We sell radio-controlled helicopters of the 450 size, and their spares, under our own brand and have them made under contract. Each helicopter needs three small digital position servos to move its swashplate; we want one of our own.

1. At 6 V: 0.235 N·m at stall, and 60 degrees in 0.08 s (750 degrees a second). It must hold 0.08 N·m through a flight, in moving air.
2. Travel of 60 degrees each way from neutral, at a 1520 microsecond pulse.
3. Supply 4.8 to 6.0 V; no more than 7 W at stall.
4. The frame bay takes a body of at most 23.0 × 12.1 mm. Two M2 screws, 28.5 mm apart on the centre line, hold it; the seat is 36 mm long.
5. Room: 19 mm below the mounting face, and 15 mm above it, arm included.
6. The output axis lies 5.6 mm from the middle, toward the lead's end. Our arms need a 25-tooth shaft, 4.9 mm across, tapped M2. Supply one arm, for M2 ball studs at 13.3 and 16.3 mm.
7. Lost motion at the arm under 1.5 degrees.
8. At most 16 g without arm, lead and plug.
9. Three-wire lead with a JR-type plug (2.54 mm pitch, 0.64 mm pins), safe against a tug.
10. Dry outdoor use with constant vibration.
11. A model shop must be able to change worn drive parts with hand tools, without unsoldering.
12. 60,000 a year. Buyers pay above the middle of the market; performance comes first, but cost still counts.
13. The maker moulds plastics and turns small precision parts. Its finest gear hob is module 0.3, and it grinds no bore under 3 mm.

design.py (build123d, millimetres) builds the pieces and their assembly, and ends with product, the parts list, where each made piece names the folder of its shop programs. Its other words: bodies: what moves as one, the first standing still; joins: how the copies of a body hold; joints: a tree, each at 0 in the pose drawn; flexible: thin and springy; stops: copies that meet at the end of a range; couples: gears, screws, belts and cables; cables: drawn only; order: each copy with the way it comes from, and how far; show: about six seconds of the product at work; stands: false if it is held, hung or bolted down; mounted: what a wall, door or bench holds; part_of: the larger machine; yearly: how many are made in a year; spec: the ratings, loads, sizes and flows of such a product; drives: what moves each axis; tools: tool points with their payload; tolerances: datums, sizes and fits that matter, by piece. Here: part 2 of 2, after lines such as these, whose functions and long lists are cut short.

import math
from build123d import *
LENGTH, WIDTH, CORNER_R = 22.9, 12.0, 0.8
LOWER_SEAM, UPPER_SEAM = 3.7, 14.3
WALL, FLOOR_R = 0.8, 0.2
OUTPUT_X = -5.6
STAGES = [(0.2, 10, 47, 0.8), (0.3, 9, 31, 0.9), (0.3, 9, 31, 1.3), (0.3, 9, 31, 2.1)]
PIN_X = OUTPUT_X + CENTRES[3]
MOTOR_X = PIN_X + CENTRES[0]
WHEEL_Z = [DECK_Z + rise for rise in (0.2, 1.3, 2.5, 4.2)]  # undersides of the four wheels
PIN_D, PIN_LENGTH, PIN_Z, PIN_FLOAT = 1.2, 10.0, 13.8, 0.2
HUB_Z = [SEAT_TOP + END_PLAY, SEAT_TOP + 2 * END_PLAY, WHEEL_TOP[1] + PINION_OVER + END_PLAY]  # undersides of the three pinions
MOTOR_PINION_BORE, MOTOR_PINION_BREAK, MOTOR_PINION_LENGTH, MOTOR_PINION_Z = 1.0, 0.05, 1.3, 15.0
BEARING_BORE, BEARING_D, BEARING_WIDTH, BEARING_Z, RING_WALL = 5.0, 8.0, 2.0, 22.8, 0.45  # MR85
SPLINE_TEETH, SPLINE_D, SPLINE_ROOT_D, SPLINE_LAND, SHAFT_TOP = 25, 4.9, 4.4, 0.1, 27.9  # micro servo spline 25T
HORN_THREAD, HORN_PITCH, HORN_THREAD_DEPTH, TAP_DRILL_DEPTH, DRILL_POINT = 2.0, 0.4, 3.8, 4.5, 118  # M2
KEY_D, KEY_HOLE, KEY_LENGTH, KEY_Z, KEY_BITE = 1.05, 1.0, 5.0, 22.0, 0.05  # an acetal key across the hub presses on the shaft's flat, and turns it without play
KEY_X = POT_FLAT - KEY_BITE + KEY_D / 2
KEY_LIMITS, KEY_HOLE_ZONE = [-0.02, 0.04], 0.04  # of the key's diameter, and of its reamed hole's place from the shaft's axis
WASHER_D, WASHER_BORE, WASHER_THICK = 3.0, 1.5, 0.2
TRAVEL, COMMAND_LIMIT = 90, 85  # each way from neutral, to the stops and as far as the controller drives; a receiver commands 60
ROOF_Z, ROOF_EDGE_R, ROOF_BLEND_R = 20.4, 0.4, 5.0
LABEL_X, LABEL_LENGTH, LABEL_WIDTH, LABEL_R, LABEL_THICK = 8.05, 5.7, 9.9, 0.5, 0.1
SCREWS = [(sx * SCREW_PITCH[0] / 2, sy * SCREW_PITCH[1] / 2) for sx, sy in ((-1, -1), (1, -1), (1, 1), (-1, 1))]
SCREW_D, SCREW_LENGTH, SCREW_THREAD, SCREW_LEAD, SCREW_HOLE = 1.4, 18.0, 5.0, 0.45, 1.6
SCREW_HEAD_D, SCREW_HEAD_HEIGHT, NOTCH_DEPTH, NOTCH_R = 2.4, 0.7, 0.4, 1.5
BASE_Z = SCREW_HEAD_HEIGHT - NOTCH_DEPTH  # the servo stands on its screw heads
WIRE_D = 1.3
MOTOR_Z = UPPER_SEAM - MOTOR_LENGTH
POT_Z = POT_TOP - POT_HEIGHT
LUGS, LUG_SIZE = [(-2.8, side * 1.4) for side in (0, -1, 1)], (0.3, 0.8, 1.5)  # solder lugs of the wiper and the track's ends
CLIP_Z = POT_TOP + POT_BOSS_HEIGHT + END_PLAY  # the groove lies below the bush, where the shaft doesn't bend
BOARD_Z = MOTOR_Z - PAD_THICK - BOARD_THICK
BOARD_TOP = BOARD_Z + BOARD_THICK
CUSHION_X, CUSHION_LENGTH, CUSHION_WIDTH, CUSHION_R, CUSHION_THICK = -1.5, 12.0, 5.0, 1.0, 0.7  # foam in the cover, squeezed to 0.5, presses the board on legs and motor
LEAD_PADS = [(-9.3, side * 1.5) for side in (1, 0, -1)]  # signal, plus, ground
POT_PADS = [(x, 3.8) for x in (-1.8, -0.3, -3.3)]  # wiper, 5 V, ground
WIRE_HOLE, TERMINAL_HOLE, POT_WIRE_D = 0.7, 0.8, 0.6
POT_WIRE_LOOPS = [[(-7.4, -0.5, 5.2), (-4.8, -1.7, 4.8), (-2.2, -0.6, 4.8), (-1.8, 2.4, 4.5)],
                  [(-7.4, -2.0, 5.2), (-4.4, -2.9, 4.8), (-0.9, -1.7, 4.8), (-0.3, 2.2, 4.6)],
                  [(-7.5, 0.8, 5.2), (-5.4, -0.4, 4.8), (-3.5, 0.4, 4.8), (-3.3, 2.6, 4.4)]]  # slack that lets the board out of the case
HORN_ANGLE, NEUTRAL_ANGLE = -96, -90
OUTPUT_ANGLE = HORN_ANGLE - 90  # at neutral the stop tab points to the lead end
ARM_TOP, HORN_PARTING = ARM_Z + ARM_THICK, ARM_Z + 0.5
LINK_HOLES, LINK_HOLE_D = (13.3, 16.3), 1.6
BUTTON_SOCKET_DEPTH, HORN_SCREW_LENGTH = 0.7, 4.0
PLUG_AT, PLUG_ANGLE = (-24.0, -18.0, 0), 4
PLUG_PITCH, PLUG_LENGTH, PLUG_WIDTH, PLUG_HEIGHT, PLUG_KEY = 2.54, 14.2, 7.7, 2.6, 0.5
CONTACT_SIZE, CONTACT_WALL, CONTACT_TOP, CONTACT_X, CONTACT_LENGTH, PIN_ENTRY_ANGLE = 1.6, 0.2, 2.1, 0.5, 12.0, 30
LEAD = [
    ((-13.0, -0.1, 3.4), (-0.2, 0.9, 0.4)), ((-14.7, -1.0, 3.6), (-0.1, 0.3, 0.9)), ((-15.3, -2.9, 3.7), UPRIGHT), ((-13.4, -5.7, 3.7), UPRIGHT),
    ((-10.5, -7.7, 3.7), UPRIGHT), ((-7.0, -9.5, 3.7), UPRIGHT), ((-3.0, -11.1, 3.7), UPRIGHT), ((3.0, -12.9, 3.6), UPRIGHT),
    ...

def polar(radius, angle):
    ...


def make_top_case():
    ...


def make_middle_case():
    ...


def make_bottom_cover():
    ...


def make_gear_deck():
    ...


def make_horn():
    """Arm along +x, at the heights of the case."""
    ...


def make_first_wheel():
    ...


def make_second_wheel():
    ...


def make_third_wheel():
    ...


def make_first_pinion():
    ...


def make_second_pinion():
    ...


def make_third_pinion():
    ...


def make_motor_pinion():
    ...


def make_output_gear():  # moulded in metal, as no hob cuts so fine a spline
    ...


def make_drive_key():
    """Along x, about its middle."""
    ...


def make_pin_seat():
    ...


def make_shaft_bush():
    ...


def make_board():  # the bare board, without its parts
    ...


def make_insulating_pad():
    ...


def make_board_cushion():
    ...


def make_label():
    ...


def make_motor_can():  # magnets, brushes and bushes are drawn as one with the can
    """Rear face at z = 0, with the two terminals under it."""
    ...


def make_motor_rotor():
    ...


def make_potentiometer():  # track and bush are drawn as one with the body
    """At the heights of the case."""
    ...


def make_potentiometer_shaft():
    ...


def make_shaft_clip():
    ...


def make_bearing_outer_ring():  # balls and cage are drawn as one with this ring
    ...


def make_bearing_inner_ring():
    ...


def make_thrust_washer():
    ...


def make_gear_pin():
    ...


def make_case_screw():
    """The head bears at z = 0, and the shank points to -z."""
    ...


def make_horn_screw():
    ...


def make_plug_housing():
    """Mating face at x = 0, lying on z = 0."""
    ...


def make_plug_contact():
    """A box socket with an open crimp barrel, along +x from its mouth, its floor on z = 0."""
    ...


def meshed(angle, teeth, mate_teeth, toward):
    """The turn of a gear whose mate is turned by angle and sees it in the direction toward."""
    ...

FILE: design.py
def at(x, y, z, angle=0):
    """A place given at the heights of the case."""
    return Location((x, y, BASE_Z + z), (0, 0, angle))


def point(x, y, z):
    return [x, y, BASE_Z + z]


PINION_ANGLES = [meshed(0, STAGES[0][2], STAGES[0][1], 0), meshed(0, STAGES[1][2], STAGES[1][1], 0),
                 meshed(0, STAGES[2][2], STAGES[2][1], 180), meshed(OUTPUT_ANGLE, STAGES[3][2], STAGES[3][1], 0)]
PLUG = Location(PLUG_AT, (0, 0, PLUG_ANGLE))

if __name__ == "__main__":
    case_screw, plug_contact = make_case_screw(), make_plug_contact()
    assembly = Compound(children=[
        at(0, 0, 0) * make_middle_case(),  # Middle case-1
        at(0, 0, 0) * make_top_case(),  # Top case-1
        at(0, 0, 0) * make_bottom_cover(),  # Bottom cover-1
        at(0, 0, 0) * make_gear_deck(),  # Gear deck-1
        at(LABEL_X, 0, ROOF_Z) * make_label(),  # Label-1
        *[at(x, y, NOTCH_DEPTH) * Rot(180, 0, 0) * case_screw for x, y in SCREWS],  # Case screw
        at(PIN_X, 0, PIN_Z) * make_pin_seat(),  # Pin seat-1
        at(OUTPUT_X, 0, PIN_Z) * make_shaft_bush(),  # Shaft bush-1
        at(PIN_X, 0, PIN_Z) * make_gear_pin(),  # Gear pin-1
        at(MOTOR_X, 0, MOTOR_Z) * make_motor_can(),  # Motor can-1
        at(MOTOR_X, 0, MOTOR_Z) * make_motor_rotor(),  # Motor rotor-1
        at(MOTOR_X, 0, MOTOR_PINION_Z, PINION_ANGLES[0]) * make_motor_pinion(),  # Motor pinion-1
        at(PIN_X, 0, WHEEL_Z[0]) * make_first_wheel(),  # First wheel-1
        at(PIN_X, 0, HUB_Z[0], PINION_ANGLES[1]) * make_first_pinion(),  # First pinion-1
        at(OUTPUT_X, 0, WHEEL_Z[1]) * make_second_wheel(),  # Second wheel-1
        at(OUTPUT_X, 0, HUB_Z[1], PINION_ANGLES[2]) * make_second_pinion(),  # Second pinion-1
        at(PIN_X, 0, WHEEL_Z[2]) * make_third_wheel(),  # Third wheel-1
        at(PIN_X, 0, HUB_Z[2], PINION_ANGLES[3]) * make_third_pinion(),  # Third pinion-1
        at(OUTPUT_X, 0, WHEEL_Z[3] - WASHER_THICK) * make_thrust_washer(),  # Thrust washer-1
        at(OUTPUT_X, 0, 0, OUTPUT_ANGLE) * make_output_gear(),  # Output gear-1
        at(OUTPUT_X, 0, KEY_Z, OUTPUT_ANGLE) * Location((KEY_X, 0, 0), (0, 0, 90)) * make_drive_key(),  # Drive key-1
        at(OUTPUT_X, 0, BEARING_Z) * make_bearing_inner_ring(),  # Bearing inner ring-1
        at(OUTPUT_X, 0, BEARING_Z) * make_bearing_outer_ring(),  # Bearing outer ring-1
        at(OUTPUT_X, 0, 0, HORN_ANGLE) * make_horn(),  # Horn-1
        at(OUTPUT_X, 0, ARM_TOP) * make_horn_screw(),  # Horn screw-1
        at(OUTPUT_X, 0, 0) * make_potentiometer(),  # Potentiometer-1
        at(OUTPUT_X, 0, 0, OUTPUT_ANGLE) * make_potentiometer_shaft(),  # Potentiometer shaft-1
        at(OUTPUT_X, 0, CLIP_Z) * make_shaft_clip(),  # Shaft clip-1
        at(0, 0, BOARD_Z) * make_board(),  # Board-1
        at(MOTOR_X, 0, BOARD_TOP) * make_insulating_pad(),  # Insulating pad-1
        at(CUSHION_X, 0, WALL) * make_board_cushion(),  # Board cushion-1
        PLUG * make_plug_housing(),  # Plug housing-1
        *[PLUG * Pos(CONTACT_X, k * PLUG_PITCH, CONTACT_TOP - CONTACT_SIZE) * plug_contact for k in (-1, 0, 1)],  # Plug contact
    ])


def lead_wire(side, finish):
    """One wire from its pad on the board to its socket; side is 1 for white, 0 for red and -1 for black."""
    x, y = LEAD_PADS[1 - side]
    socket = [list((PLUG * Pos(along, -side * PLUG_PITCH, CONTACT_TOP - CONTACT_SIZE / 2)).position) for along in (PLUG_LENGTH, CONTACT_X + CONTACT_LENGTH)]
    inward = [-math.cos(math.radians(PLUG_ANGLE)), -math.sin(math.radians(PLUG_ANGLE)), 0]
    return {"d": WIRE_D, "finish": finish, "through": [
        ["case", point(x, y, BOARD_TOP + WIRE_D / 2), [-1, 0, 0]],
        ["case", point(-LENGTH / 2, side * WIRE_D, LOWER_SEAM - WIRE_D / 2), [-1, 0, 0]],
        *[["case", list(Vector(place) + Vector(way) * side * WIRE_D)] for place, way in LEAD],
        *[["case", place, inward] for place in socket]]}


def pot_wire(k, finish):
    (x, y), down = LUGS[k], [0, 0, -1]
    return {"d": POT_WIRE_D, "finish": finish, "through": [["case", point(OUTPUT_X + x, y, POT_Z - LUG_SIZE[2]), down],
                                                          *[["case", point(*place)] for place in POT_WIRE_LOOPS[k]],
                                                          ["case", point(*POT_PADS[k], BOARD_TOP), down]]}


def hinge(name, body, x):
    return {"name": name, "type": "hinge", "on": "case", "moves": body, "at": point(x, 0, WHEEL_Z[2]), "axis": [0, 0, 1]}


def mesh(stage, follows, drive, pinion_copy, wheel_copy):
    return {"follows": follows, "drive": drive, "ratio": -STAGES[stage][2] / STAGES[stage][1], "between": [pinion_copy, wheel_copy]}


def made(folder, material, finish):
    return {"folder": folder, "material": material, "finish": finish}


STALL_TORQUE, CONTINUOUS_TORQUE, SPEED = 0.235, 0.08, 750
NEUTRAL = NEUTRAL_ANGLE - HORN_ANGLE
RANGE = [NEUTRAL - TRAVEL, NEUTRAL + TRAVEL]
LINK_X, LINK_Y = polar(LINK_HOLES[-1], math.radians(HORN_ANGLE))
LINK_POINT = point(OUTPUT_X + LINK_X, LINK_Y, ARM_TOP)
ROD_FORCE = 1000 * STALL_TORQUE / LINK_HOLES[-1]
MOTOR = "brushed DC motor 8 x 12, 6 V 1.2 A stall, 25000 rpm, 2.3 mN m, knurled 1 mm shaft"
POT = "servo potentiometer 5 kohm, 8 mm, 220 degrees, with hardened stainless 1.4 mm D-shaft"
BEARING = "ball bearing MR85 5 x 8 x 2"
JR_PLUG = "JR servo plug, 3-way 2.54 mm, gold-plated crimp sockets, 3 A"
GEARS = ("First", "Second", "Third")
ABOVE, BELOW = [0, 0, 1], [0, 0, -1]

product = {
    "name": "Digital micro servo",
    "yearly": 60000,
    "pieces": {
        "Top case": made("top_case", "PA6-GF30", "#2b2b2b plastic"),
        "Middle case": made("middle_case", "aluminium 6063-T6", "#4a4a4e anodised aluminium"),
        "Bottom cover": made("bottom_cover", "PA6-GF30", "#2b2b2b plastic"),
        "Gear deck": made("gear_deck", "PA6-GF30", "#2b2b2b plastic"),
        "Horn": made("horn", "PA6-GF30", "#2b2b2b plastic"),
        "Motor pinion": made("motor_pinion", "brass C360", "brass"),
        "First wheel": made("first_wheel", "acetal (POM)", "white plastic"),
        "First pinion": made("first_pinion", "brass C360", "brass"),
        "Second wheel": made("second_wheel", "brass C360", "brass"),
        "Second pinion": made("second_pinion", "alloy steel 42CrMo4", "steel"),
        "Third wheel": made("third_wheel", "alloy steel 42CrMo4", "steel"),
        "Third pinion": made("third_pinion", "alloy steel 42CrMo4", "steel"),
        "Output gear": {**made("output_gear", "stainless steel 420", "stainless steel"),
                        "threads": [{"male": False, "d": HORN_THREAD, "pitch": HORN_PITCH, "from": [0, 0, SHAFT_TOP], "to": [0, 0, SHAFT_TOP - HORN_THREAD_DEPTH]}]},
        "Drive key": made("drive_key", "acetal (POM)", "white plastic"),
        "Pin seat": made("pin_seat", "brass C360", "brass"),
        "Shaft bush": made("shaft_bush", "brass C360", "brass"),
        "Board": made("board", "FR4", "green plastic"),
        "Insulating pad": made("insulating_pad", "PET", "#e8e4d0 plastic"),
        "Board cushion": made("board_cushion", "foam", "black foam"),
        "Label": made("label", "PET", "#0c0c0e plastic"),
        "Motor can": {"bought": MOTOR, "material": "steel", "finish": "zinc steel", "grams": 2.3},
        "Motor rotor": {"bought": MOTOR, "material": "steel", "finish": "copper", "grams": 0.9},
        "Potentiometer": {"bought": POT, "material": "PBT-GF30", "finish": "#1f5a48 plastic", "grams": 0.4},
        "Potentiometer shaft": {"bought": POT, "material": "hardened stainless steel", "finish": "stainless steel", "grams": 0.21},
        "Shaft clip": {"bought": "E-clip DIN 6799 for a 1.2 groove", "material": "spring steel", "finish": "blackened steel", "grams": 0.01, "flexible": True},
        "Bearing outer ring": {"bought": BEARING, "material": "steel", "finish": "steel", "grams": 0.17},
        "Bearing inner ring": {"bought": BEARING, "material": "steel", "finish": "steel", "grams": 0.08},
        "Gear pin": {"bought": "hardened and ground steel pin 1.2 x 10", "material": "hardened steel", "finish": "steel", "grams": 0.09},
        "Thrust washer": {"bought": "nylon shim washer 1.5 x 3 x 0.2", "material": "PA6", "finish": "white plastic", "grams": 0.002},
        "Case screw": {"bought": "pan head thread-forming screw for plastics 1.4 x 18, cross recess", "material": "steel", "finish": "nickel steel", "grams": 0.23,
                       "threads": [{"male": True, "d": SCREW_D, "pitch": -SCREW_LEAD, "from": [0, 0, SCREW_THREAD - SCREW_LENGTH], "to": [0, 0, -SCREW_LENGTH]}]},
        "Horn screw": {"bought": "button head socket screw M2 x 4 with locking patch", "material": "steel", "finish": "blackened steel", "grams": 0.15,
                       "threads": [{"male": True, "d": HORN_THREAD, "pitch": HORN_PITCH, "from": [0, 0, 0], "to": [0, 0, -HORN_SCREW_LENGTH]}]},
        "Plug housing": {"bought": JR_PLUG, "material": "PA6", "finish": "#222222 plastic", "grams": 0.2},
        "Plug contact": {"bought": JR_PLUG, "material": "phosphor bronze", "finish": "gold", "grams": 0.08},
    },
    "bodies": {
        "case": ["Middle case-1"],
        # The washer lies loose between the second pinion and the output gear, and is counted with the output
        "output": ["Output gear-1", "Drive key-1", "Horn-1", "Horn screw-1", "Bearing inner ring-1", "Potentiometer shaft-1", "Shaft clip-1", "Thrust washer-1"],
        "third gear": ["Third wheel-1", "Third pinion-1"],
        "second gear": ["Second wheel-1", "Second pinion-1"],
        "first gear": ["First wheel-1", "First pinion-1"],
        "rotor": ["Motor rotor-1", "Motor pinion-1"],
    },
    "joins": [
        ["Motor pinion-1", "Motor rotor-1", "press"],  # on the shaft's knurl
        *[[f"{name} pinion-1", f"{name} wheel-1", "press"] for name in GEARS],  # on the stubs of the teeth
        ["Gear pin-1", "Pin seat-1", "press"],
        ["Drive key-1", "Output gear-1", "press"],
        ["Horn-1", "Output gear-1", "press"],  # pushed on the spline by hand; the screw keeps it there
        ["Bearing outer ring-1", "Top case-1", "press"],  # in the seat and on its crush ribs
        ["Gear deck-1", "Pin seat-1", "overmould"],
        ["Gear deck-1", "Shaft bush-1", "overmould"],
        ["Shaft clip-1", "Potentiometer shaft-1", "snap"],
        ["Potentiometer-1", "Gear deck-1", "glue"],
        ["Motor can-1", "Middle case-1", "glue"],
        ["Motor can-1", "Board-1", "solder"],  # by its two terminals
        ["Insulating pad-1", "Board-1", "glue"],  # self-adhesive
        ["Board cushion-1", "Bottom cover-1", "glue"],  # self-adhesive
        ["Label-1", "Top case-1", "glue"],  # self-adhesive
    ],
    "joints": [
        {**hinge("output", "output", OUTPUT_X), "range": RANGE},
        hinge("third gear", "third gear", PIN_X),
        hinge("second gear", "second gear", OUTPUT_X),  # it runs on the potentiometer's shaft, which turns with the output, but is reckoned from the case
        hinge("first gear", "first gear", PIN_X),
        hinge("motor", "rotor", MOTOR_X),
    ],
    "stops": [{"joint": "output", "at": end, "between": ["Output gear-1", "Top case-1"]} for end in RANGE],  # they end the travel of a horn turned by hand; the controller stops short of them
    "couples": [
        mesh(3, "third gear", "output", "Third pinion-1", "Output gear-1"),
        mesh(2, "second gear", "third gear", "Second pinion-1", "Third wheel-1"),
        mesh(1, "first gear", "second gear", "First pinion-1", "Second wheel-1"),
        mesh(0, "motor", "first gear", "Motor pinion-1", "First wheel-1"),
    ],
    "drives": [{"joint": "output", "by": ["Motor can-1", "Motor rotor-1"], "rated": CONTINUOUS_TORQUE, "peak": STALL_TORQUE, "speed": SPEED, "brake": False}],
    # The payload is the stall force on a push rod, which acts square to the arm and is no weight
    "tools": [{"on": "Horn-1", "at": LINK_POINT, "payload_kg": round(ROD_FORCE / 9.81, 2)}],
    # Supply: 4.8 to 6 V from the receiver, 1.15 A at stall, by the red and black wires of the lead (28 AWG) to J1; there is no stop button, cutting the supply stops the servo.
    # Logic rail: 5 V (4.7 V on the lowest supply), 5 mA, from regulator U2 to controller U1 and the potentiometer. U1 needs its firmware, which is not part of this design.
    # Command: the white wire, through R1 to U1.
    # Motor: H-bridge Q1 and Q2, rated 4.5 A, with level shifters Q3 and Q4 and pull-downs that keep it off in a reset; the terminals are soldered into J3.
    # Potentiometer: three wires to J2 (5 V, wiper to U1's converter, ground).
    "cables": [lead_wire(1, "white plastic"), lead_wire(0, "#c02038 plastic"), lead_wire(-1, "black plastic"),
               pot_wire(0, "yellow plastic"), pot_wire(1, "red plastic"), pot_wire(2, "black plastic")],
    "order": [
        {"put": ["Middle case-1"]},
        {"group": "deck", "steps": [
            {"put": ["Pin seat-1", "Shaft bush-1"]},
            {"put": ["Gear deck-1"], "from": BELOW, "travel": 16},  # it is moulded round seat and bush, not pushed on
            {"put": ["Gear pin-1"], "from": ABOVE, "travel": 4},  # pressed in with an anvil under the seat's boss
            {"group": "sensor", "steps": [{"put": ["Potentiometer-1", "Potentiometer shaft-1"]}, {"put": ["Shaft clip-1"], "from": [-1, 0, 0], "travel": 8}]},
            {"put": ["@sensor"], "from": BELOW, "travel": 23}]},
        {"put": ["@deck"], "from": ABOVE, "travel": 15},
        {"group": "motor", "steps": [{"put": ["Motor can-1", "Motor rotor-1"]}, {"put": ["Motor pinion-1"], "from": ABOVE, "travel": 4}]},
        {"put": ["@motor"], "from": BELOW, "travel": 15},
        # Lubricant: synthetic gear grease with PTFE, safe for plastics, 0.05 g in all. Pin, shaft and bush are greased before the gears go on,
        # and each mesh and thrust face as its gear is fitted; none goes on the motor or the potentiometer's track. The film isn't drawn
        *[step for name in GEARS for step in (
            {"group": f"{name} gear", "steps": [{"put": [f"{name} wheel-1"]}, {"put": [f"{name} pinion-1"], "from": ABOVE, "travel": 4}]},
            {"put": [f"@{name} gear"], "from": ABOVE, "travel": 10})],
        {"put": ["Thrust washer-1"], "from": ABOVE, "travel": 6},
        {"group": "output shaft", "steps": [{"put": ["Output gear-1"]}, {"put": ["Drive key-1"], "from": [*polar(1, math.radians(OUTPUT_ANGLE + 90)), 0], "travel": 9}]},
        # The key slides over the flat with some 20 N, while the shaft's lower end is still open to an anvil.
        # A push on the output ends, after the stack's float, on washer, second pinion, bush and deck; the stack is free again when it ceases.
        {"put": ["@output shaft"], "from": ABOVE, "travel": 6},
        # The bearing is pressed home by its outer ring, with the tower on an anvil; the case then slides over journal and pin.
        {"group": "lid", "steps": [{"put": ["Top case-1"]}, {"put": ["Bearing inner ring-1", "Bearing outer ring-1"], "from": BELOW, "travel": 12}]},
        {"put": ["@lid"], "from": ABOVE, "travel": 15},
        # The board goes onto the pegs of the deck's legs, and only then is it soldered to the motor.
        {"group": "electronics", "steps": [{"put": ["Board-1"]}, {"put": ["Insulating pad-1"], "from": ABOVE, "travel": 3}]},
        {"put": ["@electronics"], "from": BELOW, "travel": 5},
        # The plug comes crimped to the lead, which is soldered to the board before the board goes in
        {"put": ["Plug housing-1", "Plug contact-1", "Plug contact-2", "Plug contact-3"], "from": [-1, 0, 0], "travel": 20},
        {"group": "cover", "steps": [{"put": ["Bottom cover-1"]}, {"put": ["Board cushion-1"], "from": ABOVE, "travel": 6}]},
        {"put": ["@cover"], "from": BELOW, "travel": 6},
        {"put": [f"Case screw-{k + 1}" for k in range(len(SCREWS))], "from": BELOW, "travel": 19},
        {"put": ["Label-1"], "from": ABOVE, "travel": 9},
        {"put": ["Horn-1"], "from": ABOVE, "travel": 4},
        {"put": ["Horn screw-1"], "from": ABOVE, "travel": 6},
    ],
    "show": [{"move": {"output": NEUTRAL + angle}, "seconds": seconds} for angle, seconds in ((60, 1.0), (-60, 1.5), (COMMAND_LIMIT, 1.5), (-COMMAND_LIMIT, 1.5), (0, 0.8))],
    "tolerances": {
        "Drive key": {"features": [{"at": [0, 0, KEY_D / 2], "size": KEY_LIMITS}]},
        "Output gear": {"features": [{"at": [KEY_X + KEY_HOLE / 2, 0, KEY_Z], "position": KEY_HOLE_ZONE}]},
    },
    "stands": False,
    "mounted": ["Top case-1"],
    "part_of": "model helicopter",
    "spec": {
        "grams": 13.9,
        "volts": 6,
        "watts": 7,  # at stall
        "loads": [{"joint": "output", "newton_metres": STALL_TORQUE},
                  {"on": "Horn-1", "newtons": ROD_FORCE, "way": [*polar(1, math.radians(HORN_ANGLE + 90)), 0], "at": LINK_POINT}],
    },
}
